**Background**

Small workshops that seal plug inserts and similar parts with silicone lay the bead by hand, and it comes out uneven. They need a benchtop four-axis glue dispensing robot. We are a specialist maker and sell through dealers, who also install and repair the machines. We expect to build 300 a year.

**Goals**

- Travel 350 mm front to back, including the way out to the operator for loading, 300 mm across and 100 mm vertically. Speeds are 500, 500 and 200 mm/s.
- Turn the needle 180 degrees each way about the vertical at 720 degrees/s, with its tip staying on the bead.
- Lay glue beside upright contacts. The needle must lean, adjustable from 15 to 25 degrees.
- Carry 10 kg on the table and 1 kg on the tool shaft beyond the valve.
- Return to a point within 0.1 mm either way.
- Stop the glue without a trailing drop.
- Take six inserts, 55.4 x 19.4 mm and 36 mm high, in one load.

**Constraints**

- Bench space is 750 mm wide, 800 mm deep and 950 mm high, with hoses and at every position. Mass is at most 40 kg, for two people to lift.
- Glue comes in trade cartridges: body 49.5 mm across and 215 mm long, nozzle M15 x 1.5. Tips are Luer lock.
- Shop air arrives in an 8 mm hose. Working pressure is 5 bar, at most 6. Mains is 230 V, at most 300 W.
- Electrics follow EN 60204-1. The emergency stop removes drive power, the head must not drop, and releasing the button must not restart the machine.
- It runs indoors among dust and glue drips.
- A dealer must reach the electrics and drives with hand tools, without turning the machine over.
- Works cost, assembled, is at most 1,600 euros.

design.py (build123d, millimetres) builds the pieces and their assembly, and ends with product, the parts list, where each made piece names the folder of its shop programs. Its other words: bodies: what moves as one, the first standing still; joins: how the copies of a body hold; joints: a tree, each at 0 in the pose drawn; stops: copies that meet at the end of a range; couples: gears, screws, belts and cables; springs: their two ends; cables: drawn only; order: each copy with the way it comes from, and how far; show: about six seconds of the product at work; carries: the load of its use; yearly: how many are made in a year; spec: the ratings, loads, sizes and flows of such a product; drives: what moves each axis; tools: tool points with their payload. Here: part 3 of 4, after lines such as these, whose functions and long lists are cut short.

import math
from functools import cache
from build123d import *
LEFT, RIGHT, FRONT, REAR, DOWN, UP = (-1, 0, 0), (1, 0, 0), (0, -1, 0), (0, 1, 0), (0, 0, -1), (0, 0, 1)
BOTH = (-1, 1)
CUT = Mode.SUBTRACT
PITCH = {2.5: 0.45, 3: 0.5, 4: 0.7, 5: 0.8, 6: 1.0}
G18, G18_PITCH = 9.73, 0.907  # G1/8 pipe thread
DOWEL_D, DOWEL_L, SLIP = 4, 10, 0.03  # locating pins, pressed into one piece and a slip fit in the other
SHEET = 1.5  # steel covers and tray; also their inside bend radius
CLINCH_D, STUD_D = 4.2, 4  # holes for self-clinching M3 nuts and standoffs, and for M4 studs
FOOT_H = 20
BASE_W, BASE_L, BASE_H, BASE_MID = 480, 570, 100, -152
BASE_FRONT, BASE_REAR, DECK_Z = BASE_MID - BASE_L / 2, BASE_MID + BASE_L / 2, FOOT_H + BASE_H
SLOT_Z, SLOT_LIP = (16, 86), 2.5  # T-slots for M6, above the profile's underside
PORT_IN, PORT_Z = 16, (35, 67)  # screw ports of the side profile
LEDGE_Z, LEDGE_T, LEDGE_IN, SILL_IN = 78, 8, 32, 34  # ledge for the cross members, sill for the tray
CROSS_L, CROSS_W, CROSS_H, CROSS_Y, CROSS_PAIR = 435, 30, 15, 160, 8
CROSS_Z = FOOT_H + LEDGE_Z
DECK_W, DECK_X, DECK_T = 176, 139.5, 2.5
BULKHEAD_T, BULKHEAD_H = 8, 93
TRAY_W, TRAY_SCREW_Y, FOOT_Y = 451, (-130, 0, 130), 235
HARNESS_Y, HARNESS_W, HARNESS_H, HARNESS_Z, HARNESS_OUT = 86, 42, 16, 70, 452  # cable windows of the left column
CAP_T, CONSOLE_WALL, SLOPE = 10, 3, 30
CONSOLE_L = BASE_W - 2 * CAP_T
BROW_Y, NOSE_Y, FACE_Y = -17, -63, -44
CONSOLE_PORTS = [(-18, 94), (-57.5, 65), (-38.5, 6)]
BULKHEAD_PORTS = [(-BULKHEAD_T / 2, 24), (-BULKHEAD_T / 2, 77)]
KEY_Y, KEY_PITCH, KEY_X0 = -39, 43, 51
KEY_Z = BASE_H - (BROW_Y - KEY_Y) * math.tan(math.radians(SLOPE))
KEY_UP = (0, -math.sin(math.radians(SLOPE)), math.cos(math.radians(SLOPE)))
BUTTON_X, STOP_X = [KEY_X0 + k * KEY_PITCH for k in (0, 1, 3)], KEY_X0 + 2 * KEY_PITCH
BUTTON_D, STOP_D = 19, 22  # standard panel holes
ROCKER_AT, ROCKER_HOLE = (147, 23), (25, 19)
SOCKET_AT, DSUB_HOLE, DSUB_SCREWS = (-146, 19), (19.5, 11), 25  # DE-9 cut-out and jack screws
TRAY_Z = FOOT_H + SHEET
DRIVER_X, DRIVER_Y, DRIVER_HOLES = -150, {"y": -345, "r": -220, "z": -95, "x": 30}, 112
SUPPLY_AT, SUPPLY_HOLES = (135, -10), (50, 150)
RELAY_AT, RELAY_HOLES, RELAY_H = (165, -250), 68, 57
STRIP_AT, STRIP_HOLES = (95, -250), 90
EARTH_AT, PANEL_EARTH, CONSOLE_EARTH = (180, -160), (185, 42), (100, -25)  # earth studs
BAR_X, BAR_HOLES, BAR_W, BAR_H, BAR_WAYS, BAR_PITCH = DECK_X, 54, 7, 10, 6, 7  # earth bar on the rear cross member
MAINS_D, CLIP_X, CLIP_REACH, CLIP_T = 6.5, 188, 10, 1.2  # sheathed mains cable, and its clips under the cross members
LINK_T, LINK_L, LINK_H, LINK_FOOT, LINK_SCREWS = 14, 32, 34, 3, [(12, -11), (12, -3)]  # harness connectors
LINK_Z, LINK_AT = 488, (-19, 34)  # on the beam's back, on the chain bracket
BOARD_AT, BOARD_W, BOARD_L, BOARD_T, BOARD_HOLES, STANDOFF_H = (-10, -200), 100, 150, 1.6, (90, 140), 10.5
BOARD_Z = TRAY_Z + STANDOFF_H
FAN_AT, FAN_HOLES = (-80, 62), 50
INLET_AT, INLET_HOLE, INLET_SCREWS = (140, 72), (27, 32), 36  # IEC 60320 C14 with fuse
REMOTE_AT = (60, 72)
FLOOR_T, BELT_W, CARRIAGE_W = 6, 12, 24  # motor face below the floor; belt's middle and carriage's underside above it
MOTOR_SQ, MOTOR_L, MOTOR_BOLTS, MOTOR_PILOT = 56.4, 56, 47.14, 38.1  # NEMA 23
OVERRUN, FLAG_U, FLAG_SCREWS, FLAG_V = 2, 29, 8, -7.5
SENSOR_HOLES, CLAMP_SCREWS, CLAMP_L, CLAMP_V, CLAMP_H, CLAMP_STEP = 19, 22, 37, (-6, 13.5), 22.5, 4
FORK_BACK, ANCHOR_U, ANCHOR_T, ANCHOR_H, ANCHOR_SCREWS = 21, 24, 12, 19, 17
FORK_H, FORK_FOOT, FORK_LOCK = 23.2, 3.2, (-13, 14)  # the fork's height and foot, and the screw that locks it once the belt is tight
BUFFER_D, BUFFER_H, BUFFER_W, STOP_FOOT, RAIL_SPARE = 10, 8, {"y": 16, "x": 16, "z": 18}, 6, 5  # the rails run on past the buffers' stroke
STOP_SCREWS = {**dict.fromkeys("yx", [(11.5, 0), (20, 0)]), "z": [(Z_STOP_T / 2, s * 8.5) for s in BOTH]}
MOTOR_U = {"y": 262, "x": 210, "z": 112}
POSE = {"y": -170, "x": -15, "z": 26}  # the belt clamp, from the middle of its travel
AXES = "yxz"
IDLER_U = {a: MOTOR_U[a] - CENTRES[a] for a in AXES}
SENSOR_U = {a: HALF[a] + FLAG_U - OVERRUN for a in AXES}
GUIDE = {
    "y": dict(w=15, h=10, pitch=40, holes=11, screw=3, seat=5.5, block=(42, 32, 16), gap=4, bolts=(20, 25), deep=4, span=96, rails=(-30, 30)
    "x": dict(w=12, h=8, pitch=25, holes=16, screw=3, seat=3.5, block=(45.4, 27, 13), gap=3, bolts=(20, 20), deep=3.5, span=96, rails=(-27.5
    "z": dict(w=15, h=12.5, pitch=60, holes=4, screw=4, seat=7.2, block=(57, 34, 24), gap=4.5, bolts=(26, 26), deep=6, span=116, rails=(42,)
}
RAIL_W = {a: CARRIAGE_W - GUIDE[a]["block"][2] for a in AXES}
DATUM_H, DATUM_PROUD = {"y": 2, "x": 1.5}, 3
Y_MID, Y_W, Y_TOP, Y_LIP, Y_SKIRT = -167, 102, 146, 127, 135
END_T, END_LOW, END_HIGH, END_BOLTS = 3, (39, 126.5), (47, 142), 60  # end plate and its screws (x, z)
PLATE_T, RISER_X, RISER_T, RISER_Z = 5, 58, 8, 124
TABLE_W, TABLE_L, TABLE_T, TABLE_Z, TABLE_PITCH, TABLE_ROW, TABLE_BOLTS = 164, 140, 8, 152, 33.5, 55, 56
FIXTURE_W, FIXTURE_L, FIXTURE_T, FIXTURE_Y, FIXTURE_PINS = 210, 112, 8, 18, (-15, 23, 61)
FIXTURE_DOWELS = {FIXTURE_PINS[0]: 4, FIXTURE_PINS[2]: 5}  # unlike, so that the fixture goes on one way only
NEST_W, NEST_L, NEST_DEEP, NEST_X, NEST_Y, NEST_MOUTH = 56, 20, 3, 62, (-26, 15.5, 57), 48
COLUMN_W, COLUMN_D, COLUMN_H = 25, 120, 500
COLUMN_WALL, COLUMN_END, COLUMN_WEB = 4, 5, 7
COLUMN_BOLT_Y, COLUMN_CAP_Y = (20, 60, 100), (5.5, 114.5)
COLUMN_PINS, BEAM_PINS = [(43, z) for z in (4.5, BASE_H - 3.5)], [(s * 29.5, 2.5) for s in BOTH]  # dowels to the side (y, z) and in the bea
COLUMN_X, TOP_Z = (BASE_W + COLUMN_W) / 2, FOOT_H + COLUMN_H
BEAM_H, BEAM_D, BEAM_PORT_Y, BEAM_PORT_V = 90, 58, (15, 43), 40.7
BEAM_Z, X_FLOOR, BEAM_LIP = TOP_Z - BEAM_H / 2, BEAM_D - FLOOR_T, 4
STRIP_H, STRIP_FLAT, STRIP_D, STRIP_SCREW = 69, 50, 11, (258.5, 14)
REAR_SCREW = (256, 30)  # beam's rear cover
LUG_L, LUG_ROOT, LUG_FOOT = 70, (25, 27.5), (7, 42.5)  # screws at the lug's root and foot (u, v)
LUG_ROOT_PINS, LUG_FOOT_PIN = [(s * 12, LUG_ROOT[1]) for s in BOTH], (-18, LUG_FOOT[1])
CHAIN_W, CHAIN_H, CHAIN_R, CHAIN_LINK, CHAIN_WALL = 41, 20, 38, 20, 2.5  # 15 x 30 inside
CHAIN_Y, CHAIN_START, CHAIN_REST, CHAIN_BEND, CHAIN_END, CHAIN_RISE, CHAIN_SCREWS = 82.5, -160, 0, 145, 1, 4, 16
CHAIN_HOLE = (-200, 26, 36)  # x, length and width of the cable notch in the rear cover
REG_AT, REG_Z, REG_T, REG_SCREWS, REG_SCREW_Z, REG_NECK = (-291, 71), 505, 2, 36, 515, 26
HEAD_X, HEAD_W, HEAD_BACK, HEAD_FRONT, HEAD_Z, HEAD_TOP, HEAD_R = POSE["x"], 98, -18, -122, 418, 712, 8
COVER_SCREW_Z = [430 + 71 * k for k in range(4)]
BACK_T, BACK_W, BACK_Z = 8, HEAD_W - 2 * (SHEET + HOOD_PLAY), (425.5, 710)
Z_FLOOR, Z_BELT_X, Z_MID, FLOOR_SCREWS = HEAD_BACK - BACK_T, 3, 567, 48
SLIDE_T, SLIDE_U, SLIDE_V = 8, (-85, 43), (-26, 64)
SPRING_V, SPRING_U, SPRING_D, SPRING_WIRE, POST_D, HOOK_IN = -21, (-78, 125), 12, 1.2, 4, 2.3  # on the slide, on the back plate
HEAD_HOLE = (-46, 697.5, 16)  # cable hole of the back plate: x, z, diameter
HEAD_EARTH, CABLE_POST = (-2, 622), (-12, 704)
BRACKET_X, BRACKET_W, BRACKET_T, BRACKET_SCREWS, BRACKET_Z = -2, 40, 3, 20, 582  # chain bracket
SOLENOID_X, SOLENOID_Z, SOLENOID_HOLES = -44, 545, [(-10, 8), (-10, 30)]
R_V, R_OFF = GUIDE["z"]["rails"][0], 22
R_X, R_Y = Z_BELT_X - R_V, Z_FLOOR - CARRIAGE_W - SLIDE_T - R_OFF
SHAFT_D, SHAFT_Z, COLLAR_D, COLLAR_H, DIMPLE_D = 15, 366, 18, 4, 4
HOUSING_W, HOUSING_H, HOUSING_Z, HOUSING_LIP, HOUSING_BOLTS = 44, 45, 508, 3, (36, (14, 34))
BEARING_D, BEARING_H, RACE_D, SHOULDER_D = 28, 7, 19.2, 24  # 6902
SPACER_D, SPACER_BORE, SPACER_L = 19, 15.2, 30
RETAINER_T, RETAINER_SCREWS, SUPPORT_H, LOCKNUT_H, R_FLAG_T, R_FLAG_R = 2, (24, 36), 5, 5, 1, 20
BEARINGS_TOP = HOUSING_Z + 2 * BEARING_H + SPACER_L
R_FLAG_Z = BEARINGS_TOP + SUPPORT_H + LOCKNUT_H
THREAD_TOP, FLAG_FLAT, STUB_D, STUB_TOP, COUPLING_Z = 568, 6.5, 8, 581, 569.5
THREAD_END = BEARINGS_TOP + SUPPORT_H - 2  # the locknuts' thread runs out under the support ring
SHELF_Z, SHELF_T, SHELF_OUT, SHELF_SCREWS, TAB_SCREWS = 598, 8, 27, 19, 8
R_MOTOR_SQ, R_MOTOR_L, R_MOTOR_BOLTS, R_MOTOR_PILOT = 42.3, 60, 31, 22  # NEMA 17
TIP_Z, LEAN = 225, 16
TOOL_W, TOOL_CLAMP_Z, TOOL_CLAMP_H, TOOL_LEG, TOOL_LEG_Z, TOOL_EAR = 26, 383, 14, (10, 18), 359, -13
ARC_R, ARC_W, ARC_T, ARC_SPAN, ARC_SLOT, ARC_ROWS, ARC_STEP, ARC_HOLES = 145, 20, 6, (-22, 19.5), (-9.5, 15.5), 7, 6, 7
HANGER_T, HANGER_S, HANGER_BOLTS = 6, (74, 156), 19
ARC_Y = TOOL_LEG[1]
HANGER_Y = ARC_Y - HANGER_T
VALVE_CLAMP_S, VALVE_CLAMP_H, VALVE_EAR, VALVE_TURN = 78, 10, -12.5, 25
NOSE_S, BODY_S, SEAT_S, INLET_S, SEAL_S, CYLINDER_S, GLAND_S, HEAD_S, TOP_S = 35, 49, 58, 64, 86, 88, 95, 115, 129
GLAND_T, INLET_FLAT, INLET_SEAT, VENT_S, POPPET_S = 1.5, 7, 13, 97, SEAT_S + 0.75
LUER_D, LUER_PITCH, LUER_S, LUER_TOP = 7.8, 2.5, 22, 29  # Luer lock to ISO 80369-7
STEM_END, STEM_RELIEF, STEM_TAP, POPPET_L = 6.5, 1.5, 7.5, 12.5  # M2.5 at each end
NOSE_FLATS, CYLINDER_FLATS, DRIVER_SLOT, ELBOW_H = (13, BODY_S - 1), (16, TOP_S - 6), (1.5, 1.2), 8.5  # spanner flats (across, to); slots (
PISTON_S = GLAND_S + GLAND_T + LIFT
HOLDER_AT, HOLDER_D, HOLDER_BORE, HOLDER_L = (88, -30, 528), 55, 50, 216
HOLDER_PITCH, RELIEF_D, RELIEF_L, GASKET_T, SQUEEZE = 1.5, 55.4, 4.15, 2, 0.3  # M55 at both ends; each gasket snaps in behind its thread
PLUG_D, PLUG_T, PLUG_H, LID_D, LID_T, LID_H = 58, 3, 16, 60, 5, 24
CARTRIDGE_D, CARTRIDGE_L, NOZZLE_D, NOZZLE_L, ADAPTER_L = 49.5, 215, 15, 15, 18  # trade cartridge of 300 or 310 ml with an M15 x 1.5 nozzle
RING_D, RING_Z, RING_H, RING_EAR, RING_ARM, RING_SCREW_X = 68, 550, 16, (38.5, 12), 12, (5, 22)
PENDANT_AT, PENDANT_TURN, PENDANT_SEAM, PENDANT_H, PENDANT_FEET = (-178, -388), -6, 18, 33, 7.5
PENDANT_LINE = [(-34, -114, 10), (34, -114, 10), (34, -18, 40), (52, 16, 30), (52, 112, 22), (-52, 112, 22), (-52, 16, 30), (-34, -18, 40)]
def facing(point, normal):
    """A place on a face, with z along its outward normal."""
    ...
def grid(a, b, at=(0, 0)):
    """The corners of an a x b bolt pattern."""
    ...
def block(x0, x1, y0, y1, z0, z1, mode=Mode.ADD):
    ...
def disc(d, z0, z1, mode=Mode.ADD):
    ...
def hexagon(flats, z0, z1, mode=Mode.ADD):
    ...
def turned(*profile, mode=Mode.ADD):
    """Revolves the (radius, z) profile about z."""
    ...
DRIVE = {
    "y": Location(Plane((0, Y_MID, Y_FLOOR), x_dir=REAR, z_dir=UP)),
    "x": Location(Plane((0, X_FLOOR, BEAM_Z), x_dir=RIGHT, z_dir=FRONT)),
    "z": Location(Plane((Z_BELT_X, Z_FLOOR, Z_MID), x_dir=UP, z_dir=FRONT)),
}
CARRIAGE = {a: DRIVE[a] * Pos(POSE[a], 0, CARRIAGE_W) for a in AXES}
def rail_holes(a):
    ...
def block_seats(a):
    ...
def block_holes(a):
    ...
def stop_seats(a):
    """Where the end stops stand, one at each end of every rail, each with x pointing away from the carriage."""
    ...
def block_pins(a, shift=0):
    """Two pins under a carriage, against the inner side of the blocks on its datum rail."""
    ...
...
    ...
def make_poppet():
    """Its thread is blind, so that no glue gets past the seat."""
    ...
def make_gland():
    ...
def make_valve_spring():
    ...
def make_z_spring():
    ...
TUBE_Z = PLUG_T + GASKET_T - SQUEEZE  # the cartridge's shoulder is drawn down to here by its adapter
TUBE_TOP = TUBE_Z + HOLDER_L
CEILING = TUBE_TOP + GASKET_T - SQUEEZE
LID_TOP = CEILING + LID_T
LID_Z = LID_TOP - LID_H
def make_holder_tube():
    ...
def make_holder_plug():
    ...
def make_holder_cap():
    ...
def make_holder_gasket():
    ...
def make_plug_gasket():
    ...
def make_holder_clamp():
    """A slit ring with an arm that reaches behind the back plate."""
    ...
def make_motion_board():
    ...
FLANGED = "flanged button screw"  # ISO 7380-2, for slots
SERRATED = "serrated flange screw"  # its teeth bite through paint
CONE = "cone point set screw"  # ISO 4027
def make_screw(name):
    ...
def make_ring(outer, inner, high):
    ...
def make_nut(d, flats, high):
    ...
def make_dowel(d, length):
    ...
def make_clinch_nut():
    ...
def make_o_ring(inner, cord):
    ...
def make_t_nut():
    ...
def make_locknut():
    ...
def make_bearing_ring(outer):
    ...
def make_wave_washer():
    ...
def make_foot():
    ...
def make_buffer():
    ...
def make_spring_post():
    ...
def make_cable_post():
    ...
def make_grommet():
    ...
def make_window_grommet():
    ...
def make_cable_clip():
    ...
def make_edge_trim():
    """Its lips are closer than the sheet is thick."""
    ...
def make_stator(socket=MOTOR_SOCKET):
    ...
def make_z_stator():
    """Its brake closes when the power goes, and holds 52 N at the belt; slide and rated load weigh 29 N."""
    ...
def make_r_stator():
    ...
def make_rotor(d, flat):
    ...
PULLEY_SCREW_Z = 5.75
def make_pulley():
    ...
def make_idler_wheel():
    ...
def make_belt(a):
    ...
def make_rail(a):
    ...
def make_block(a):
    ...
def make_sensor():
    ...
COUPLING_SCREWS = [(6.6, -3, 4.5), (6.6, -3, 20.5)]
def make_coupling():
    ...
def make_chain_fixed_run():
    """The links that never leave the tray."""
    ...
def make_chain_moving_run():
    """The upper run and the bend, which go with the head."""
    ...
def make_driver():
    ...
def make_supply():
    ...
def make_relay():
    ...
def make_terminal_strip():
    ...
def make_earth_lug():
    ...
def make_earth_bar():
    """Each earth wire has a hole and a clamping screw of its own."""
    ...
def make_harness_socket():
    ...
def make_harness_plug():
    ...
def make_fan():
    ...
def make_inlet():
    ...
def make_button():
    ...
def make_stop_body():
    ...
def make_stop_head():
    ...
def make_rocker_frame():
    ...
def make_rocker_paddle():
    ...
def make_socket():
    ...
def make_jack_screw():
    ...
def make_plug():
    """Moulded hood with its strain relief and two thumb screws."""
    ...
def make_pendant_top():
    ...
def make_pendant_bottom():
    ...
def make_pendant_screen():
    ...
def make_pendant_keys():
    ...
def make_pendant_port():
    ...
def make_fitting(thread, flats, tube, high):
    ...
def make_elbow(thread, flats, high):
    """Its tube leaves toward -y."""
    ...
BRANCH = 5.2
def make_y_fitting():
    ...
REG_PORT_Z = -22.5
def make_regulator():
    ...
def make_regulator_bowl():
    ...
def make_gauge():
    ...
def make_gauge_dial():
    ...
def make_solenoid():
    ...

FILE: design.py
def make_cartridge():
    r, end, rim = CARTRIDGE_D / 2, TUBE_Z - NOZZLE_L, TUBE_Z + CARTRIDGE_L
    with BuildPart() as p:
        turned((4.5, end), (NOZZLE_D / 2, end), (NOZZLE_D / 2, TUBE_Z), (r, TUBE_Z), (r, rim), (r - 1, rim), (r - 1, TUBE_Z + 1.5), (4.5, TUBE_Z + 1.5))
    return p.part


def make_plunger():
    r, z = CARTRIDGE_D / 2 - 1, TUBE_Z + 172  # over 300 ml
    with BuildPart() as p:
        turned((0, z), (r, z), (r, z + 22), (r - 1, z + 22), (r - 1, z + 1.5), (0, z + 1.5))
    return p.part


def make_cartridge_adapter():
    with BuildPart() as p:
        hexagon(17, -ADAPTER_L, -11)
        disc(19, -11, 0)
        disc(NOZZLE_D, TUBE_Z - NOZZLE_L - 0.5, 0, CUT)
        disc(G18, -ADAPTER_L, 6.5 - ADAPTER_L, CUT)
        disc(8, -ADAPTER_L, 0, CUT)
    return p.part


def make_luer_adapter():
    with BuildPart() as p:
        turned((1, LUER_S), (2, LUER_S), (2, LUER_TOP), (LUER_D / 2, LUER_TOP), (LUER_D / 2, LUER_S), (4.7, LUER_S), (4.7, 30), (3, 30), (3, NOSE_S + 5), (1, NOSE_S + 5))
        hexagon(9, 30, NOSE_S)
        disc(2, LUER_S, NOSE_S + 5, CUT)
    return p.part


def make_tip():
    with BuildPart() as p:
        turned((0.42, 0), (0.7, 0), (2.9, LUER_S), (LUER_D / 2, LUER_S), (LUER_D / 2, LUER_TOP), (2, LUER_TOP), (2, LUER_S - 1))
    return p.part


def make_workpiece():
    with BuildPart() as p:
        with BuildSketch():
            RectangleRounded(NEST_W - 0.6, NEST_L - 0.6, 3.5)
        extrude(amount=5)
    return p.part


def make_workpiece_contacts():
    with BuildPart() as p:
        block(-22, 25, -4, 7, 5, 6)
        with Locations((-17, -3, 6), (2, 6, 6), (22, -3, 6)):
            block(-3, 3, -0.75, 0.75, 0, 30)
        with Locations((-6, 1), (10, 1)):
            disc(7, 6, 11)
    return p.part


# Where the sub-assemblies stand
CONSOLE = Pos(0, BASE_FRONT, FOOT_H)
REAR_PANEL = Pos(0, BASE_REAR, FOOT_H)
SIDES = [Pos(s * BASE_W / 2, BASE_MID, FOOT_H) * Rot(0, 0, 90 + 90 * s) for s in BOTH]
MOTORS = [DRIVE[a] * Pos(MOTOR_U[a], 0, -FLOOR_T) for a in AXES]
IDLERS = [DRIVE[a] * Pos(IDLER_U[a], 0) for a in AXES]
ANCHORS = [at * Pos(-ANCHOR_U - ANCHOR_T / 2, 0) for at in IDLERS]
END_STOPS = {a: [DRIVE[a] * at for at in stop_seats(a)] for a in AXES}
END_BLOCKS = [DRIVE["y"] * Pos(u, 0) * Rot(0, 0, 180 * k) for k, u in enumerate(END_U)]
END_PLATES = [Pos(0, y, DECK_Z) * Rot(0, 0, 180 * k) for k, y in enumerate((BASE_FRONT, BASE_REAR))]
TABLE = Pos(0, Y_MID + POSE["y"], TABLE_Z)
NESTS = [TABLE * Pos(s * NEST_X, NEST_Y[-1], TABLE_T + FIXTURE_T - NEST_DEEP) for s in BOTH]
LUGS = [CARRIAGE["x"] * Rot(0, 0, turn) for turn in (0, 180)]
HEAD = Pos(HEAD_X, HEAD_BACK)
R_AXIS = Pos(R_X, R_Y)
R_MOTOR = R_AXIS * Pos(0, 0, SHELF_Z + SHELF_T) * Rot(180, 0, 0)
BEARINGS = [R_AXIS * Pos(0, 0, z) for z in (HOUSING_Z, BEARINGS_TOP - BEARING_H)]
SENSORS = [DRIVE[a] * Pos(SENSOR_U[a], 0) for a in AXES] + [R_AXIS * Location(Plane((0, -SHELF_OUT, R_SENSOR_Z), x_dir=LEFT, z_dir=REAR))]
POSTS = [CARRIAGE["z"] * facing((SPRING_U[0], SPRING_V, 0), DOWN), DRIVE["z"] * Pos(SPRING_U[1], SPRING_V)]
Z_SPRING_AT = DRIVE["z"] * facing((POSE["z"] + SPRING_U[0] + HOOK_IN, SPRING_V, BELT_W), RIGHT)
VALVE = R_AXIS * Pos(0, 0, TIP_Z) * Rot(0, -LEAN, 0)
VALVE_PORTS = VALVE * Rot(0, 0, VALVE_TURN)
VALVE_INLET = VALVE_PORTS * facing((0, -INLET_FLAT, INLET_S), FRONT)
VALVE_AIR = VALVE_PORTS * facing((0, -12, TOP_S + ELBOW_H), FRONT)
HOLDER = Pos(*HOLDER_AT)
HOLDER_CLAMP = Pos(*HOLDER_AT[:2], RING_Z)
HOLDER_OUTLET = HOLDER * facing((0, 0, -ADAPTER_L), DOWN)
REGULATOR = Pos(*REG_AT, REG_Z)
GAUGE = REGULATOR * Location(Plane((-17.5, 0, REG_PORT_Z), x_dir=FRONT, z_dir=LEFT))
REG_ELBOW = REGULATOR * Location(Plane((0, -17.5, REG_PORT_Z), x_dir=RIGHT, z_dir=FRONT)) * Rot(0, 0, 145)
REG_AIR = REG_ELBOW * facing((0, -16.5, 12), FRONT)
Y_FITTING = Pos(-230, 62, 541) * Rot(0, 0, 35) * Rot(0, 85, 0) * Rot(0, 0, 35)  # it hangs in its three tubes
Y_PORTS = [Y_FITTING * facing((0, 0, -16), DOWN), *[Y_FITTING * Pos(s * BRANCH, 0, 16) for s in BOTH]]
STUD_SEATS = [(Pos(*EARTH_AT, TRAY_Z), SHEET), (Location(Plane((PANEL_EARTH[0], BASE_REAR, PANEL_EARTH[1]), x_dir=DOWN, z_dir=FRONT)), SHEET),
              (CONSOLE * Pos(*CONSOLE_EARTH, CONSOLE_WALL), CONSOLE_WALL)]  # on tray, rear panel and console, with the wall under each
EARTH_LUGS = [*[at for at, _ in STUD_SEATS], Location(Plane((HEAD_EARTH[0], HEAD_BACK, HEAD_EARTH[1]), x_dir=RIGHT, z_dir=REAR))]
SOLENOID = Pos(SOLENOID_X, HEAD_BACK, SOLENOID_Z)
CROSS_AT = [BASE_MID + s * CROSS_Y for s in BOTH]
EARTH_BAR = Pos(BAR_X, CROSS_AT[1], CROSS_Z)
CLIPS = [Pos(CLIP_X, y, CROSS_Z - CROSS_H) for y in CROSS_AT]
CONNECTORS = [Location(Plane((CHAIN_HOLE[0], BEAM_D, LINK_Z), x_dir=LEFT, z_dir=REAR)), Pos(*LINK_AT, CHAIN_TOP)]
BUTTONS = [CONSOLE * facing((x, KEY_Y, KEY_Z), KEY_UP) for x in BUTTON_X]
STOP = CONSOLE * facing((STOP_X, KEY_Y, KEY_Z), KEY_UP)
panel = lambda x, y, z, normal: Location(Plane((x, y, z), x_dir=(-normal[1], 0, 0), z_dir=normal))
ROCKER = CONSOLE * panel(ROCKER_AT[0], FACE_Y, ROCKER_AT[1], FRONT)
SOCKETS = [CONSOLE * panel(SOCKET_AT[0], FACE_Y, SOCKET_AT[1], FRONT), panel(REMOTE_AT[0], BASE_REAR + SHEET, REMOTE_AT[1], REAR)]
INLET = panel(INLET_AT[0], BASE_REAR + SHEET, INLET_AT[1], REAR)
FAN = panel(FAN_AT[0], BASE_REAR, FAN_AT[1], FRONT)
PENDANT = Pos(*PENDANT_AT, DECK_Z) * Rot(0, 0, PENDANT_TURN)
PLUGS = [SOCKETS[0] * Pos(0, 0, 5.5), PENDANT * panel(0, PENDANT_LINE[0][1], PENDANT_SEAM, FRONT)]
RAILS = {a: [DRIVE[a] * Pos(GUIDE[a]["mid"], v, RAIL_W[a]) for v in GUIDE[a]["rails"]] for a in AXES}
BLOCKS = {a: [DRIVE[a] * Pos(POSE[a] + u, v, RAIL_W[a]) for u, v in block_seats(a)] for a in AXES}
WORLD = Location()

def seats(frames, normal, points):
    """Places of screws whose heads bear at those points of each frame."""
    return [frame * facing(p, normal) for frame in (frames if isinstance(frames, list) else [frames]) for p in points]


def both_ends(frame, x, points):
    return [at for s in BOTH for at in seats(frame, (s, 0, 0), [(s * x, y, z) for y, z in points])]


CLINCH_NUTS = {
    "Tray": seats(WORLD, DOWN, [(x, y, FOOT_H) for x, y in DRIVER_SCREWS + RELAY_SCREWS]),
    "Rear panel": seats(INLET, DOWN, [(s * INLET_SCREWS / 2, 0, -SHEET) for s in BOTH]),
    "Beam rear cover": seats(WORLD, DOWN, [(x, y, TOP_Z - SHEET) for x, y in chain_screws(CHAIN_START + CHAIN_LINK / 2)]),
}


def pins(frames, normal, points, proud=DOWEL_L / 2):
    """Places of dowels that stand so far out of a face."""
    return [at * Pos(0, 0, proud - DOWEL_L) for at in seats(frames, normal, points)]


DOWELS = {  # by the piece that they are pressed into
    "Bulkhead-1": pins(CONSOLE, REAR, [(x, 0, z) for x, z in DECK_PORTS]),
    **{f"{name} column-1": pins(WORLD, (-s, 0, 0), [(s * BASE_W / 2, y, FOOT_H + z) for y, z in COLUMN_PINS]) for name, s in zip(("Left", "Right"), BOTH)},
    "Beam-1": [at for s in BOTH for at in pins(DRIVE["x"], (s, 0, 0), [(s * BASE_W / 2, v, w) for v, w in BEAM_PINS], COLUMN_WALL)],
    "X plate-1": pins(CARRIAGE["x"], UP, [(u, v, PLATE_T) for u, v in X_PLATE_PINS]) + pins(CARRIAGE["x"], DOWN, [(u, v, 0) for u, v in block_pins("x")], DATUM_PROUD),
    **{f"X lug-{k}": pins(at, UP, [(*LUG_FOOT_PIN, LUG_TOP)]) for k, at in enumerate(LUGS, 1)},
    "Back plate-1": pins(DRIVE["z"], UP, [(u, v, 0) for u, v in RAIL_PINS], DATUM_PROUD),
    "Z slide-1": pins(CARRIAGE["z"], UP, [(u, v, SLIDE_T) for u, v in R_UNIT_PINS], DATUM_PROUD) + pins(CARRIAGE["z"], DOWN, [(u, v, 0) for u, v in SLIDE_PINS], DATUM_PROUD),
}
CARRIAGES = list(CARRIAGE.values())
COLUMN_BOLTS = [(y, FOOT_H + z) for y in COLUMN_BOLT_Y for z in SLOT_Z]
SCREWS = {  # those of the pulleys, the carriages and the tool, and the valve's stem, go in with threadlocker
    "Cross screw": ("ISO4762 M5x20", seats(WORLD, UP, [(x, y, CROSS_Z + LEDGE_T) for at in CROSS_AT for x, y in grid(BASE_W - 2 * LEDGE_IN, 2 * CROSS_PAIR, (0, at))])),
    "Y base screw": ("ISO4762 M5x25", seats(WORLD, DOWN, [(x, y, CROSS_Z - CROSS_H) for x in GUIDE["y"]["rails"] for y in CROSS_AT])),
    "Deck screw": (f"{SERRATED} M5x12", seats(REAR_PANEL, REAR, [(x, SHEET, z) for x, z in DECK_PORTS])),
    "Earth bar screw": ("ISO4762 M4x20", seats(EARTH_BAR, UP, [(s * BAR_HOLES / 2, 0, BAR_H) for s in BOTH])),
    "Clip screw": ("ISO7380 M4x8", seats(CLIPS, DOWN, [(0, 0, -CLIP_T)])),
    "Connector screw": ("ISO7380 M3x8", seats(CONNECTORS, UP, [(x, y, LINK_FOOT) for x, y in LINK_SCREWS])),
    "Bulkhead screw": ("ISO4762 M5x20", seats(CONSOLE, FRONT, [(s * (BASE_W / 2 - PORT_IN), -BULKHEAD_T, z) for s in BOTH for z in PORT_Z])),
    "Cap screw": ("ISO10642 M3x20", both_ends(CONSOLE, BASE_W / 2, CONSOLE_PORTS + BULKHEAD_PORTS)),
    "Panel screw": ("ISO7380 M5x12", seats(REAR_PANEL, REAR, [(s * (BASE_W / 2 - PORT_IN), SHEET, z) for s in BOTH for z in PORT_Z])),
    "Fan screw": ("TAPPING 4.2x13", seats(FAN, DOWN, [(x, y, -SHEET) for x, y in grid(FAN_HOLES, FAN_HOLES)])),
    "Inlet screw": ("ISO7380 M3x6", seats(INLET, UP, [(s * INLET_SCREWS / 2, 0, 3) for s in BOTH])),
    "Tray screw": ("ISO7380 M4x8", seats(WORLD, DOWN, [(s * SILL_X, BASE_MID + y, FOOT_H) for s in BOTH for y in TRAY_SCREW_Y])),
    "Foot screw": ("ISO4762 M6x20", seats(WORLD, DOWN, [(x, y, FOOT_H - 10) for x, y in grid(2 * SILL_X, 2 * FOOT_Y, (0, BASE_MID))])),
    "Supply screw": ("ISO7380 M4x6", seats(WORLD, DOWN, [(x, y, FOOT_H) for x, y in grid(*SUPPLY_HOLES, SUPPLY_AT)])),
    "Driver screw": ("ISO4762 M3x6", seats(WORLD, UP, [(x, y, TRAY_Z + 3) for x, y in DRIVER_SCREWS + RELAY_SCREWS])),
    "Board screw": ("ISO7380 M3x6", seats(WORLD, UP, [(x, y, BOARD_Z + BOARD_T) for x, y in grid(*BOARD_HOLES, BOARD_AT)])),
    "Motor screw": ("ISO4762 M4x12", seats(MOTORS, DOWN, [(u, v, -5) for u, v in grid(MOTOR_BOLTS, MOTOR_BOLTS)])),
    "Pulley screw": ("ISO4026 M4x5", [m * facing(p, n) for m in MOTORS for p, n in (((8.5, 0, PULLEY_SCREW_Z), RIGHT), ((0, 9, PULLEY_SCREW_Z), REAR))]),
    "Anchor screw": ("ISO4762 M4x25", seats(ANCHORS, UP, [(0, s * ANCHOR_SCREWS / 2, ANCHOR_H) for s in BOTH])),
    "End block screw": ("ISO4762 M4x25", seats(END_BLOCKS, UP, [(0, s * END_BOLTS / 2, RAIL_W["y"] + ANCHOR_H) for s in BOTH])),
    "Stop screw": ("ISO4762 M4x12", [at for a in AXES for at in seats(END_STOPS[a], UP, [(x, y, STOP_FOOT) for x, y in STOP_SCREWS[a]])]),
    "Tension bolt": ("ISO4017 M4x20", seats(ANCHORS, LEFT, [(-ANCHOR_T / 2, 0, BELT_W)])),  # a spanner turns it from the open side, once the cover is off
    "Fork screw": (f"{FLANGED} M4x8", seats(IDLERS, UP, [(*FORK_LOCK, FORK_FOOT)])),
    "Sensor screw": ("ISO7380 M3x8", seats(SENSORS[:3], UP, [(0, s * SENSOR_HOLES / 2, 2) for s in BOTH])),
    "R sensor screw": ("ISO7380 M3x5", seats(SENSORS[3], UP, [(0, s * SENSOR_HOLES / 2, 2) for s in BOTH])),
    "Clamp screw": ("ISO4762 M4x12", seats(CARRIAGES, UP, [(s * CLAMP_SCREWS / 2, 0, PLATE_T) for s in BOTH])),
    "Flag screw": ("ISO7380 M3x6", seats(CARRIAGES, DOWN, [(FLAG_U + s * FLAG_SCREWS / 2, FLAG_V, -1) for s in BOTH])),
    **{f"{a.upper()} rail screw": (size, seats(DRIVE[a], UP, [(u, v, RAIL_W[a] + GUIDE[a]["seat"]) for u, v in rail_holes(a)]))
       for a, size in zip(AXES, ("ISO4762 M3x12", "ISO4762 M3x10", "ISO4762 M4x14"))},
    **{f"{a.upper()} block screw": (size, seats(CARRIAGE[a], UP, [(u, v, w) for u, v in block_holes(a)]))
       for a, size, w in zip(AXES, ("ISO4762 M3x8", "ISO4762 M3x8", "ISO4762 M4x8"), (PLATE_T, PLATE_T, SLIDE_T - 4.5))},
    "End plate screw": ("ISO7380 M3x10", seats(END_PLATES, FRONT, [(x, -END_T, z) for x, z in END_SCREWS])),
    "Table screw": ("ISO4762 M4x12", seats(TABLE, UP, [(x, y, TABLE_T - 4.5) for x, y in grid(2 * RISER_X, TABLE_BOLTS)])),
    "Fixture screw": ("ISO10642 M3x16", seats(TABLE, UP, [(0, FIXTURE_PINS[1], TABLE_T + FIXTURE_T)])),
    "Column bolt": ("ISO4762 M6x12", both_ends(WORLD, BASE_W / 2 + COLUMN_WALL, COLUMN_BOLTS)),
    "Beam screw": ("ISO7380 M4x40", both_ends(WORLD, BASE_W / 2 + COLUMN_W, [(y, BEAM_Z + s * BEAM_PORT_V) for y in BEAM_PORT_Y for s in BOTH])),
    "Column cap screw": ("ISO7380 M3x8", seats(WORLD, UP, [(s * COLUMN_X, y, TOP_Z + SHEET) for s in BOTH for y in COLUMN_CAP_Y])),
    "Strip screw": ("ISO7380 M4x16", seats(DRIVE["x"], UP, [(u, v, X_FLOOR + STRIP_D) for u, v in grid(2 * STRIP_SCREW[0], 2 * STRIP_SCREW[1])])),
    "Rear cover screw": ("ISO7380 M4x6", seats(WORLD, REAR, [(x, COLUMN_D + SHEET, z) for x, z in grid(2 * STRIP_SCREW[0], 2 * REAR_SCREW[1], (0, BEAM_Z))])),
    "Regulator screw": ("ISO7380 M4x6", seats(WORLD, LEFT, [(-BASE_W / 2 - COLUMN_W - REG_T, REG_AT[1] + s * REG_SCREWS / 2, REG_SCREW_Z) for s in BOTH])),
    "Lug screw": ("ISO4762 M4x20", seats(LUGS, UP, [(s * LUG_ROOT[0], LUG_ROOT[1], LUG_SEAT) for s in BOTH])),
    "Back plate screw": ("ISO4762 M5x16", seats(WORLD, FRONT, [(x, Z_FLOOR + 5.2, z) for x, z in LUG_SCREWS])),
    "Bracket screw": ("ISO4762 M4x10", seats(WORLD, REAR, [(BRACKET_X + s * BRACKET_SCREWS / 2, HEAD_BACK + BRACKET_T, BRACKET_Z) for s in BOTH])),
    "Earth screw": ("ISO4762 M4x8", seats(EARTH_LUGS[-1], UP, [(0, 0, 0.8)])),
    "Chain screw": ("ISO7380 M3x6", seats(WORLD, UP, [(x, y, z + CHAIN_WALL) for end, z in ((CHAIN_START, TOP_Z), (CHAIN_END, CHAIN_TOP)) for x, y in chain_screws(end + CHAIN_LINK / 2)])),
    "Solenoid screw": ("ISO4762 M3x25", seats(SOLENOID, REAR, [(x, 18, z) for x, z in SOLENOID_HOLES])),
    "Cover screw": ("ISO7380 M3x6", both_ends(HEAD, HEAD_W / 2, [(-BACK_T / 2, z) for z in COVER_SCREW_Z])),
    "Floor screw": ("ISO7380 M3x6", seats(HEAD, DOWN, [(s * FLOOR_SCREWS / 2, -BACK_T / 2, BACK_Z[0] - SHEET) for s in BOTH])),
    "Holder screw": ("ISO4762 M5x20", seats(WORLD, REAR, [(x, HEAD_BACK + RING_ARM, RING_Z + RING_H / 2) for x in RING_SCREW_X])),
    "Ring screw": ("ISO7380 M4x20", seats(HOLDER_CLAMP, FRONT, [(RING_EAR[0], -RING_EAR[1], RING_H / 2)])),
    "Shelf screw": ("ISO10642 M4x16", seats(R_AXIS, REAR, [(s * SHELF_SCREWS / 2, R_OFF + SLIDE_T, SHELF_Z + SHELF_T / 2) for s in BOTH])),
    "R motor screw": ("ISO4762 M3x12", seats(R_AXIS, DOWN, [(x, y, SHELF_Z) for x, y in grid(R_MOTOR_BOLTS, R_MOTOR_BOLTS)])),
    "Housing screw": ("ISO4762 M4x50", seats(R_AXIS, FRONT, [(x, R_OFF - HOUSING_W, HOUSING_Z + z) for x, z in HOUSING_SCREWS])),
    "Retainer screw": ("ISO7380 M3x6", seats(R_AXIS, UP, [(x, y, HOUSING_Z + HOUSING_H + RETAINER_T) for x, y in grid(*RETAINER_SCREWS)])),
    "Coupling screw": ("ISO4762 M3x10", seats(R_AXIS * Pos(0, 0, COUPLING_Z), FRONT, COUPLING_SCREWS)),
    "Tab screw": ("ISO7380 M3x8", seats(R_AXIS, FRONT, [(s * TAB_SCREWS / 2, -SHELF_OUT - END_T, SHELF_Z + SHELF_T / 2) for s in BOTH])),
    "Shaft clamp screw": ("ISO4762 M4x20", seats(R_AXIS, RIGHT, [(TOOL_W / 2 - 4.5, TOOL_EAR, TOOL_CLAMP_Z + TOOL_CLAMP_H / 2)])),
    "Cone screw": (f"{CONE} M4x8", seats(R_AXIS, RIGHT, [((SHAFT_D - DIMPLE_D) / 2 + 8, 0, TOOL_CLAMP_Z + TOOL_CLAMP_H / 2)])),
    "Arc screw": (f"{FLANGED} M4x14", seats(R_AXIS, REAR, [(x, ARC_Y + ARC_T, z) for x, z in ARC_BOLTS])),
    "Hanger screw": ("ISO4762 M3x12", seats(VALVE, FRONT, [(x, HANGER_Y, z) for x, z in HANGER_SCREWS])),
    "Valve clamp screw": ("ISO4762 M3x12", seats(VALVE, REAR, [(s * HANGER_BOLTS / 2, HANGER_Y + HANGER_T, VALVE_CLAMP_S + VALVE_CLAMP_H / 2) for s in BOTH])),
    "Valve pinch screw": ("ISO4762 M3x20", seats(VALVE, RIGHT, [(TOOL_W / 2 - 3.5, VALVE_EAR, VALVE_CLAMP_S + VALVE_CLAMP_H / 2)])),
}


def copies(places, piece):
    return [at * piece for at in places]


def screws(name):
    return copies(SCREWS[name][1], make_screw(SCREWS[name][0]))


if __name__ == "__main__":
    collar, nut_seat = make_ring(9, 4, 2.5), Pos(0, 0, -CONSOLE_WALL - 3)
    assembly = Compound(children=[
        SIDES[0] * make_left_side(),  # Left side-1
        SIDES[1] * make_right_side(),  # Right side-1
        *copies([Pos(0, y, CROSS_Z) for y in CROSS_AT], make_cross_member()),  # Cross member
        *copies([Pos(s * DECK_X, BASE_MID, CROSS_Z) for s in BOTH], make_deck_panel()),  # Deck panel
        CONSOLE * make_bulkhead(),  # Bulkhead-1
        CONSOLE * make_console(),  # Console-1
        CONSOLE * Pos(-CONSOLE_L / 2, 0) * make_left_end_cap(),  # Left end cap-1
        CONSOLE * Pos(CONSOLE_L / 2, 0) * make_right_end_cap(),  # Right end cap-1
        *copies(BUTTONS, make_button()),  # Button
        *copies([at * nut_seat for at in BUTTONS], make_nut(BUTTON_D, 22, 3)),  # Button nut
        STOP * make_stop_body(),  # Stop switch-1
        STOP * make_stop_head(),  # Stop mushroom-1
        STOP * nut_seat * make_nut(STOP_D, 26, 3),  # Stop nut-1
        ROCKER * make_rocker_frame(),  # Mains switch-1
        ROCKER * make_rocker_paddle(),  # Mains rocker-1
        *copies(SOCKETS, make_socket()),  # Socket
        *copies([at * Pos(s * DSUB_SCREWS / 2, 0, 1) for at in SOCKETS for s in BOTH], make_jack_screw()),  # Jack screw
        *copies([SOCKETS[1] * Pos(s * DSUB_SCREWS / 2, 0, -SHEET - 2.4) * Rot(0, 0, 90) for s in BOTH], make_nut(3, 5.5, 2.4)),  # Jack nut
        REAR_PANEL * make_rear_panel(),  # Rear panel-1
        FAN * make_fan(),  # Fan-1
        INLET * make_inlet(),  # Mains inlet-1
        Pos(0, BASE_MID, FOOT_H) * make_tray(),  # Tray-1
        *copies([Pos(x, y, FOOT_H) for x, y in grid(2 * SILL_X, 2 * FOOT_Y, (0, BASE_MID))], make_foot()),  # Foot
        *copies([Pos(DRIVER_X, y, TRAY_Z) for y in DRIVER_Y.values()], make_driver()),  # Stepper driver
        Pos(*SUPPLY_AT, TRAY_Z) * make_supply(),  # Power supply-1
        Pos(*RELAY_AT, TRAY_Z) * make_relay(),  # Stop relay-1
        Pos(*STRIP_AT, TRAY_Z) * make_terminal_strip(),  # Terminal strip-1
        *copies([at * Pos(0, 0, -wall) for at, wall in STUD_SEATS], make_ring(STUD_D, 0, 12)),  # Earth stud
        *copies(EARTH_LUGS, make_earth_lug()),  # Earth lug
        *copies([at * Pos(0, 0, 0.8) for at, _ in STUD_SEATS], make_nut(4, 7, 3.2)),  # Earth nut
        EARTH_BAR * make_earth_bar(),  # Earth bar-1
        *copies(CLIPS, make_cable_clip()),  # Cable clip
        *copies(CONNECTORS, make_harness_socket()),  # Harness socket
        *copies(CONNECTORS, make_harness_plug()),  # Harness plug
        *copies([at for places in DOWELS.values() for at in places], make_dowel(DOWEL_D, DOWEL_L)),  # Dowel
        *copies([at for places in CLINCH_NUTS.values() for at in places], make_clinch_nut()),  # Clinch nut
        *copies([Pos(x, y, FOOT_H) for x, y in grid(*BOARD_HOLES, BOARD_AT)], make_ring(CLINCH_D, 3, SHEET + STANDOFF_H)),  # Standoff
        Pos(*BOARD_AT, BOARD_Z) * make_motion_board(),  # Motion board-1
        *copies(MOTORS[:2], make_stator()),  # Motor stator
        *copies(MOTORS[:2], make_rotor(8, 0.5)),  # Motor rotor
        MOTORS[2] * make_z_stator(),  # Z stator-1
        MOTORS[2] * make_rotor(8, 0.5),  # Z rotor-1
        *copies(MOTORS, make_pulley()),  # Pulley
        *copies(IDLERS, make_idler_wheel()),  # Idler wheel
        *copies([at * Pos(0, 0, 3.25) for at in IDLERS], make_ring(10, 5, 17.5)),  # Idler hub
        *copies([at * Pos(0, 0, 0.6) for at in IDLERS], make_dowel(5, 22)),  # Idler pin
        *copies(IDLERS, make_idler_fork()),  # Idler fork
        *copies(ANCHORS, make_anchor()),  # Anchor
        *copies(CARRIAGES, make_belt_clamp()),  # Belt clamp
        *copies([at * Pos(FLAG_U, 0) for at in CARRIAGES], make_flag()),  # Flag
        *copies(SENSORS, make_sensor()),  # Home sensor
        *copies(END_STOPS["y"] + END_STOPS["x"], make_stop_block()),  # Stop block
        *copies(END_STOPS["z"], make_z_stop()),  # Z stop
        *copies([at for a in AXES for at in seats(END_STOPS[a], LEFT, [(0, 0, BUFFER_W[a])])], make_buffer()),  # Buffer
        DRIVE["y"] * make_y_base(),  # Y base-1
        DRIVE["y"] * make_belt("y"),  # Y belt-1
        *copies(RAILS["y"], make_rail("y")),  # Y rail
        *copies(BLOCKS["y"], make_block("y")),  # Y block
        *copies(END_BLOCKS, make_y_end_block()),  # Y end block
        *copies(END_PLATES, make_y_end_plate()),  # Y end plate
        Pos(0, BASE_MID, Y_TOP) * make_y_cover(),  # Y cover-1
        CARRIAGE["y"] * make_y_carriage(),  # Y carriage-1
        TABLE * make_table(),  # Table-1
        TABLE * Pos(0, FIXTURE_PINS[0]) * make_dowel(FIXTURE_DOWELS[FIXTURE_PINS[0]], 16),  # Fixture dowel-1
        TABLE * Pos(0, FIXTURE_PINS[2]) * make_dowel(FIXTURE_DOWELS[FIXTURE_PINS[2]], 16),  # Fixture rear dowel-1
        TABLE * Pos(0, 0, TABLE_T) * make_fixture(),  # Fixture-1
        *copies(NESTS, make_workpiece()),  # Workpiece
        *copies(NESTS, make_workpiece_contacts()),  # Workpiece contacts
        *copies([Location(Plane((s * (BASE_W / 2 - SLOT_LIP), y, z), x_dir=UP, z_dir=(s, 0, 0))) for s in BOTH for y, z in COLUMN_BOLTS], make_t_nut()),  # T-nut
        Pos(-COLUMN_X, 0, FOOT_H) * make_left_column(),  # Left column-1
        Pos(COLUMN_X, 0, FOOT_H) * make_right_column(),  # Right column-1
        *copies([Location(Plane((-BASE_W / 2, HARNESS_Y, z), x_dir=REAR, z_dir=RIGHT)) for z in (HARNESS_Z, HARNESS_OUT)], make_window_grommet()),  # Window grommet
        *copies([Pos(s * COLUMN_X, 0, TOP_Z) for s in BOTH], make_column_cap()),  # Column cap
        DRIVE["x"] * make_beam(),  # Beam-1
        DRIVE["x"] * Pos(0, 0, X_FLOOR) * make_beam_strip(),  # Beam strip-1
        Pos(0, 0, BEAM_Z) * make_beam_rear_cover(),  # Beam rear cover-1
        Pos(0, 0, TOP_Z) * make_edge_trim(),  # Edge trim-1
        DRIVE["x"] * make_belt("x"),  # X belt-1
        *copies(RAILS["x"], make_rail("x")),  # X rail
        *copies(BLOCKS["x"], make_block("x")),  # X block
        CARRIAGE["x"] * make_x_plate(),  # X plate-1
        *copies(LUGS, make_x_lug()),  # X lug
        Pos(0, CHAIN_Y, TOP_Z) * make_chain_fixed_run(),  # Chain fixed run-1
        Pos(0, CHAIN_Y, TOP_Z) * make_chain_moving_run(),  # Chain moving run-1
        Pos(BRACKET_X, HEAD_BACK, CHAIN_TOP) * make_chain_bracket(),  # Chain bracket-1
        DRIVE["z"] * make_back_plate(),  # Back plate-1
        DRIVE["z"] * Pos(on_back(*HEAD_HOLE[:2])) * make_grommet(),  # Grommet-1
        DRIVE["z"] * Pos(on_back(*CABLE_POST)) * make_cable_post(),  # Cable post-1
        HEAD * Pos(0, 0, HEAD_Z) * make_head_cover(),  # Head cover-1
        HEAD * Pos(0, 0, HEAD_TOP) * make_head_back(),  # Head back-1
        HEAD * Pos(0, 0, HEAD_TOP) * make_head_lid(),  # Head lid-1
        HEAD * Pos(0, 0, BACK_Z[0]) * make_head_floor(),  # Head floor-1
        DRIVE["z"] * make_belt("z"),  # Z belt-1
        *copies(RAILS["z"], make_rail("z")),  # Z rail
        *copies(BLOCKS["z"], make_block("z")),  # Z block
        CARRIAGE["z"] * make_z_slide(),  # Z slide-1
        *copies(POSTS, make_spring_post()),  # Spring post
        Z_SPRING_AT * make_z_spring(),  # Z spring-1
        R_AXIS * Pos(0, 0, HOUSING_Z) * make_r_housing(),  # R housing-1
        *copies(BEARINGS, make_bearing_ring(outer=True)),  # Bearing outer ring
        *copies(BEARINGS, make_bearing_ring(outer=False)),  # Bearing inner ring
        R_AXIS * Pos(0, 0, HOUSING_Z + BEARING_H) * make_bearing_spacer(),  # Bearing spacer-1
        R_AXIS * Pos(0, 0, BEARINGS_TOP) * make_wave_washer(),  # Wave washer-1
        R_AXIS * Pos(0, 0, HOUSING_Z + HOUSING_H) * make_bearing_retainer(),  # Bearing retainer-1
        R_AXIS * Pos(0, 0, SHAFT_Z) * make_r_shaft(),  # R shaft-1
        R_AXIS * Pos(0, 0, BEARINGS_TOP) * make_ring(SPACER_D, SHAFT_D + 0.1, SUPPORT_H),  # Support ring-1
        *copies([R_AXIS * Pos(0, 0, R_FLAG_Z - LOCKNUT_H), R_AXIS * Pos(0, 0, R_FLAG_Z + R_FLAG_T)], make_locknut()),  # Locknut
        R_AXIS * Pos(0, 0, R_FLAG_Z) * make_r_flag(),  # R flag-1
        R_AXIS * Pos(0, 0, COUPLING_Z) * make_coupling(),  # Coupling-1
        R_AXIS * Pos(0, 0, SHELF_Z) * make_motor_shelf(),  # Motor shelf-1
        R_AXIS * Pos(0, -SHELF_OUT, R_SENSOR_Z) * make_sensor_tab(),  # Sensor tab-1
        R_MOTOR * make_r_stator(),  # R stator-1
        R_MOTOR * make_rotor(5, 0),  # R rotor-1
        R_AXIS * Pos(0, 0, TOOL_CLAMP_Z) * make_shaft_clamp(),  # Shaft clamp-1
        R_AXIS * Pos(0, ARC_Y, TIP_Z) * make_arc(),  # Arc-1
        VALVE * Pos(0, HANGER_Y) * make_hanger(),  # Hanger-1
        VALVE * Pos(0, 0, VALVE_CLAMP_S) * make_valve_clamp(),  # Valve clamp-1
        VALVE_PORTS * make_valve_body(),  # Valve body-1
        VALVE * make_valve_nose(),  # Valve nose-1
        VALVE * make_valve_cylinder(),  # Valve cylinder-1
        VALVE * make_gland(),  # Gland-1
        VALVE * make_stem(),  # Stem-1

        VALVE * make_poppet(),  # Poppet-1
        VALVE * make_piston(),  # Piston-1
        VALVE * Pos(0, 0, GLAND_S + GLAND_T) * make_valve_spring(),  # Valve spring-1
        VALVE * Pos(0, 0, HEAD_S + 3.5) * make_o_ring(9, 1.5),  # Piston seal-1
        VALVE * Pos(0, 0, SEAL_S + 1) * make_o_ring(3, 1.5),  # Stem seal-1
        VALVE * Pos(0, 0, SEAT_S - 0.4) * make_o_ring(9, 1),  # Nose seal-1
        VALVE * make_luer_adapter(),  # Luer adapter-1
        VALVE * make_tip(),  # Tip-1
        VALVE_INLET * make_fitting(6, 11, 8, 15),  # Glue inlet-1
        VALVE_PORTS * Pos(0, 0, TOP_S) * make_elbow(5, 8, ELBOW_H),  # Valve elbow-1
        VALVE_AIR * collar,  # Valve elbow collar-1
        HOLDER_CLAMP * make_holder_clamp(),  # Holder clamp-1
        HOLDER * make_holder_tube(),  # Holder tube-1
        HOLDER * make_holder_plug(),  # Holder plug-1
        HOLDER * make_holder_cap(),  # Holder cap-1
        HOLDER * Pos(0, 0, CEILING - GASKET_T) * make_holder_gasket(),  # Holder gasket-1
        HOLDER * Pos(0, 0, PLUG_T) * make_plug_gasket(),  # Plug gasket-1
        HOLDER * make_cartridge(),  # Cartridge-1
        HOLDER * make_plunger(),  # Cartridge plunger-1
        HOLDER * make_cartridge_adapter(),  # Cartridge adapter-1
        HOLDER * Pos(0, 0, LID_TOP) * make_fitting(G18, 12, 4, 11),  # Cap fitting-1
        HOLDER * Pos(0, 0, LID_TOP + 11) * make_ring(11, 4, 2.5),  # Cap fitting collar-1
        *copies([HOLDER_OUTLET, REGULATOR * facing((0, 17.5, REG_PORT_Z), REAR)], make_fitting(G18, 14, 8, 9)),  # Hose fitting
        *copies([at * Pos(0, 0, 9) for at in (HOLDER_OUTLET, REGULATOR * facing((0, 17.5, REG_PORT_Z), REAR))], make_ring(13, 8, 2.5)),  # Hose fitting collar
        SOLENOID * make_solenoid(),  # Solenoid valve-1
        REGULATOR * make_regulator_bracket(),  # Regulator bracket-1
        REGULATOR * make_regulator(),  # Regulator-1
        REGULATOR * make_regulator_bowl(),  # Regulator bowl-1
        REGULATOR * Pos(0, 0, -58) * make_ring(15, 9, 21),  # Filter element-1
        REGULATOR * Pos(0, 0, REG_T) * make_ring(33, REG_NECK, 8.5),  # Regulator nut-1
        GAUGE * make_gauge(),  # Gauge-1
        GAUGE * make_gauge_dial(),  # Gauge dial-1
        REG_ELBOW * make_elbow(G18, 11, 12),  # Regulator elbow-1
        REG_AIR * make_ring(11, 4, 2.5),  # Regulator elbow collar-1
        Y_FITTING * make_y_fitting(),  # Y fitting-1
        *copies(Y_PORTS, collar),  # Y fitting collar
        PENDANT * make_pendant_bottom(),  # Pendant back-1
        PENDANT * make_pendant_top(),  # Pendant front-1
        PENDANT * make_pendant_screen(),  # Pendant screen-1
        PENDANT * make_pendant_keys(),  # Pendant keys-1
        PENDANT * make_pendant_port(),  # Pendant port-1
        *copies(PLUGS, make_plug()),  # Pendant plug
        *screws("Cross screw"),  # Cross screw
        *screws("Y base screw"),  # Y base screw
        *screws("Deck screw"),  # Deck screw
        *screws("Earth bar screw"),  # Earth bar screw
        *screws("Clip screw"),  # Clip screw
        *screws("Connector screw"),  # Connector screw
        *screws("Bulkhead screw"),  # Bulkhead screw
        *screws("Cap screw"),  # Cap screw
        *screws("Panel screw"),  # Panel screw
        *screws("Fan screw"),  # Fan screw
        *screws("Inlet screw"),  # Inlet screw
        *screws("Tray screw"),  # Tray screw
        *screws("Foot screw"),  # Foot screw
        *screws("Supply screw"),  # Supply screw
        *screws("Driver screw"),  # Driver screw
        *screws("Board screw"),  # Board screw
        *screws("Motor screw"),  # Motor screw
        *screws("Pulley screw"),  # Pulley screw
        *screws("Anchor screw"),  # Anchor screw
        *screws("End block screw"),  # End block screw
        *screws("Stop screw"),  # Stop screw
        *screws("Tension bolt"),  # Tension bolt
        *screws("Fork screw"),  # Fork screw
        *screws("Sensor screw"),  # Sensor screw
        *screws("R sensor screw"),  # R sensor screw
        *screws("Clamp screw"),  # Clamp screw
        *screws("Flag screw"),  # Flag screw
        *screws("End plate screw"),  # End plate screw
        *screws("Table screw"),  # Table screw
        *screws("Fixture screw"),  # Fixture screw
        *screws("Column bolt"),  # Column bolt
        *screws("Beam screw"),  # Beam screw
        *screws("Column cap screw"),  # Column cap screw
        *screws("Strip screw"),  # Strip screw
        *screws("Rear cover screw"),  # Rear cover screw
        *screws("Regulator screw"),  # Regulator screw
        *screws("Lug screw"),  # Lug screw
        *screws("Back plate screw"),  # Back plate screw
        *screws("Bracket screw"),  # Bracket screw
        *screws("Earth screw"),  # Earth screw
        *screws("Chain screw"),  # Chain screw
        *screws("Solenoid screw"),  # Solenoid screw
        *screws("Cover screw"),  # Cover screw
        *screws("Floor screw"),  # Floor screw
        *screws("Holder screw"),  # Holder screw
        *screws("Ring screw"),  # Ring screw
        *screws("Shelf screw"),  # Shelf screw
        *screws("R motor screw"),  # R motor screw
        *screws("Housing screw"),  # Housing screw
        *screws("Retainer screw"),  # Retainer screw
        *screws("Coupling screw"),  # Coupling screw
        *screws("Tab screw"),  # Tab screw
        *screws("Shaft clamp screw"),  # Shaft clamp screw
        *screws("Cone screw"),  # Cone screw
        *screws("Arc screw"),  # Arc screw
        *screws("Hanger screw"),  # Hanger screw
        *screws("Valve clamp screw"),  # Valve clamp screw
        *screws("Valve pinch screw"),  # Valve pinch screw
        *screws("Y rail screw"),  # Y rail screw
        *screws("Y block screw"),  # Y block screw
        *screws("X rail screw"),  # X rail screw
        *screws("X block screw"),  # X block screw
        *screws("Z rail screw"),  # Z rail screw
        *screws("Z block screw"),  # Z block screw
    ])


# The product's description
def point(at, *local):
    return [round(v, 3) for v in (at * Pos(*local)).position] if local else [round(v, 3) for v in at.position]


def heading(at, local=UP):
    return [round(v, 4) for v in (at * Pos(local)).position - at.position]


def named(name, *numbers):
    """Copies by their numbers; all the screws of a name if none is given."""
    return [f"{name}-{k}" for k in numbers or range(1, len(SCREWS[name][1]) + 1)]


def share(name, a, count):
    """The copies of a piece of the belt drives that belong to axis a, which has count of them."""
    return named(name, *range(AXES.index(a) * count + 1, (AXES.index(a) + 1) * count + 1))


def first(*names):
    return [f"{name}-1" for name in names]


def put(what, way=UP, travel=60, **more):
    return {"put": what if isinstance(what, list) else [what], "from": list(way), "travel": travel, **more}


def length_of(screw):
    return float(screw.split("x")[-1])


def drive_in(what):
    """Steps for screws, each along its own axis."""
    ways = {}
    for copy in named(what) if isinstance(what, str) else what:
        name, _, k = copy.rpartition("-")
        ways.setdefault(tuple(heading(SCREWS[name][1][int(k) - 1])), []).append(copy)
    return [put(some, way, length_of(SCREWS[name][0]) + 12) for way, some in ways.items()]


def group(name, *steps):
    return {"group": name, "steps": list(steps)}


def thread(male, d, pitch, start, end, x=0, y=0):
    return {"male": male, "d": d, "pitch": pitch, "from": [x, y, start], "to": [x, y, end]}


def made(material, finish, **more):
    return {"material": material, "finish": finish, **more}


def bought(name, finish, grams, material="steel", threads=(), **more):
    return {"bought": name, "finish": finish, "material": material, "grams": grams, **({"threads": list(threads)} if threads else {}), **more}


PROFILE, PLATE, STEEL = "aluminium 6063-T6", "aluminium 6061-T6", "steel DC01"
GREY, DARK, BLACK, ORANGE, BLUE = "#b1b4b3 paint", "#72777a paint", "black plastic", "#e8641e plastic", "#1c48c8 plastic"
ANODISED, BLACK_ANODISED = "anodised aluminium", "#18181a anodised"
MADE = {
    **dict.fromkeys(("Left side", "Right side", "Y base", "Y cover", "Left column", "Right column", "Beam", "Beam strip"), made(PROFILE, ANODISED)),
    **dict.fromkeys(("Deck panel", "Console"), made(PROFILE, GREY)),
    **dict.fromkeys(("Left end cap", "Right end cap"), made(PLATE, "#9fa5a3 paint")),
    **dict.fromkeys(("Cross member", "Bulkhead", "Bearing spacer"), made(PLATE, "aluminium")),
    **dict.fromkeys(("Y end block", "Y end plate", "Y carriage", "Table", "Fixture", "X plate", "X lug", "Back plate", "Z slide", "Belt clamp", "Idler fork", "Anchor", "Stop block",
                     "Z stop", "R housing", "Motor shelf", "Sensor tab", "Shaft clamp", "Arc", "Hanger", "Valve clamp", "Holder clamp", "Column cap"), made(PLATE, ANODISED)),
    **dict.fromkeys(("Tray", "Flag", "R flag", "Bearing retainer", "Chain bracket", "Regulator bracket"), made(STEEL, "zinc steel")),
    **dict.fromkeys(("Rear panel", "Beam rear cover"), made(STEEL, GREY)),
    **dict.fromkeys(("Head cover", "Head back", "Head lid", "Head floor"), made(STEEL, DARK)),
    "R shaft": made("stainless steel 303", "stainless steel", threads=[thread(True, SHAFT_D, 1, THREAD_END - SHAFT_Z, THREAD_TOP - SHAFT_Z)]),
    "Valve body": made(PLATE, BLACK_ANODISED, threads=[thread(False, 12, 1, BODY_S, BODY_S + 6.5), thread(True, 14, 1, CYLINDER_S + 1.5, GLAND_S)]),
    "Valve nose": made(PLATE, BLACK_ANODISED, threads=[thread(True, 12, 1, BODY_S + 1.5, BODY_S + 6)]),
    "Valve cylinder": made(PLATE, BLACK_ANODISED, threads=[thread(False, 14, 1, CYLINDER_S, GLAND_S + 0.5)]),
    "Piston": made("stainless steel 303", "stainless steel", threads=[thread(False, 2.5, PITCH[2.5], PISTON_S, PISTON_S + STEM_TAP)]),
    "Stem": made("stainless steel 303", "stainless steel", threads=[thread(True, 2.5, PITCH[2.5], POPPET_S - STEM_END, POPPET_S - STEM_RELIEF),
                                                                        thread(True, 2.5, PITCH[2.5], PISTON_S + STEM_RELIEF, PISTON_S + STEM_END)]),
    "Poppet": made("acetal (POM)", "white plastic", threads=[thread(False, 2.5, PITCH[2.5], POPPET_S, POPPET_S - STEM_TAP)]),
    "Gland": made("acetal (POM)", "white plastic"),
    "Valve spring": made("stainless steel 304", "stainless steel"),
    "Z spring": made("spring steel", "blackened steel"),
    "Holder tube": made(PLATE, BLACK_ANODISED, threads=[thread(True, HOLDER_D, HOLDER_PITCH, *span) for span in ((TUBE_Z, PLUG_H + 2), (LID_Z - 2, TUBE_TOP))]),
    "Holder plug": made(PLATE, BLACK_ANODISED, threads=[thread(False, HOLDER_D, HOLDER_PITCH, PLUG_H, PLUG_T + RELIEF_L)]),
    "Holder cap": made(PLATE, BLACK_ANODISED, threads=[thread(False, HOLDER_D, HOLDER_PITCH, LID_Z, CEILING - RELIEF_L), thread(False, G18, G18_PITCH, LID_TOP, CEILING)]),
    **dict.fromkeys(("Holder gasket", "Plug gasket"), made("rubber NBR", "black rubber")),
    "Motion board": made("FR4", "green plastic"),
}
MOTOR, R_MOTOR_NAME = "stepper motor NEMA 23 x 56, 1.8 deg, 1.2 N m, 3 A", "stepper motor NEMA 17 x 60, 1.8 deg, 0.65 N m, 2.1 A"
Z_MOTOR, LINK_NAME = f"{MOTOR}, with power-off brake 0.5 N m, 24 V 5 W", "keyed connector pair with latch and foot, 20 ways, 5 A"
IDLER, PENDANT_NAME = "idler HTD 3M, 20 teeth, 15 wide, with two sealed ball bearings", "teach pendant with screen and keypad, 24 V 2 W, RS-232"
GUIDES = {"y": ("linear guide MGN15C, rail 460", 488, 59), "x": ("linear guide MGN12H, rail 410", 267, 54), "z": ("linear guide EGH15CA, rail EGR15U 230", 288, 150)}
STOP_NAME, ROCKER_NAME = "emergency stop 22 mm, twist release, two NC contacts 24 V 3 A", "rocker switch for a 25 x 19 cut-out, two poles, 250 V 16 A"
FILTER_NAME, WORK_NAME = "filter-regulator G1/8, 0.5 to 8 bar, with bowl", "workpiece: plug insert with contacts and leads"
CHAIN_NAME = "cable chain 15 x 30, radius 38, with end brackets"
pipe = lambda start=0, end=-6: [thread(True, G18, G18_PITCH, start, end)]
BOUGHT = {
    **{name: {"bought": size, "finish": "blackened steel" if name == "Column bolt" else "zinc steel"} for name, (size, _) in SCREWS.items()},
    **{name: bought(size, "zinc steel", grams, threads=[thread(True, d, PITCH[d], 0, point - length_of(size))])
       for name, (size, _) in SCREWS.items() for kind, d, point, grams in ((FLANGED, 4, 0, 2), (SERRATED, 5, 0, 3), (CONE, 4, 2, 0.5)) if kind in size},
    "Clinch nut": {"bought": "CLINCH M3"}, "Jack nut": {"bought": "ISO4032 M3"},
    "Earth stud": {"bought": "STUD M4x12"}, "Earth nut": {"bought": "ISO4032 M4"}, "Standoff": {"bought": "STANDOFF M3x12"},
    "Idler pin": {"bought": "ISO2338 5x22"}, "Fixture dowel": {"bought": "ISO2338 4x16"}, "Fixture rear dowel": {"bought": "ISO2338 5x16"}, "Dowel": {"bought": f"ISO2338 {DOWEL_D}x{DOWEL_L}"},
    "Bearing outer ring": {"bought": "BEARING 6902"}, "Bearing inner ring": {"bought": "BEARING 6902"},
    "Piston seal": {"bought": "ORING 9x1.5", "material": "rubber NBR"}, "Stem seal": {"bought": "ORING 3x1.5", "material": "rubber FKM"}, "Nose seal": {"bought": "ORING 9x1", "material": "rubber FKM"},
    "T-nut": bought("T-slot nut M6 with spring ball, slot 8", "zinc steel", 8, threads=[thread(False, 6, 1, 2, -5.5)]),
    "Locknut": bought("locknut KM2, M15 x 1", "blackened steel", 10, threads=[thread(False, SHAFT_D, 1, 0, LOCKNUT_H)]),
    "Support ring": bought("spacer ring 15 x 19 x 5", "steel", 4),
    "Wave washer": bought("bearing preload wave washer for a 28 bore, 0.3 thick, free height 2.5, 70 N at 1", "blackened steel", 0.4, "spring steel", flexible=True),
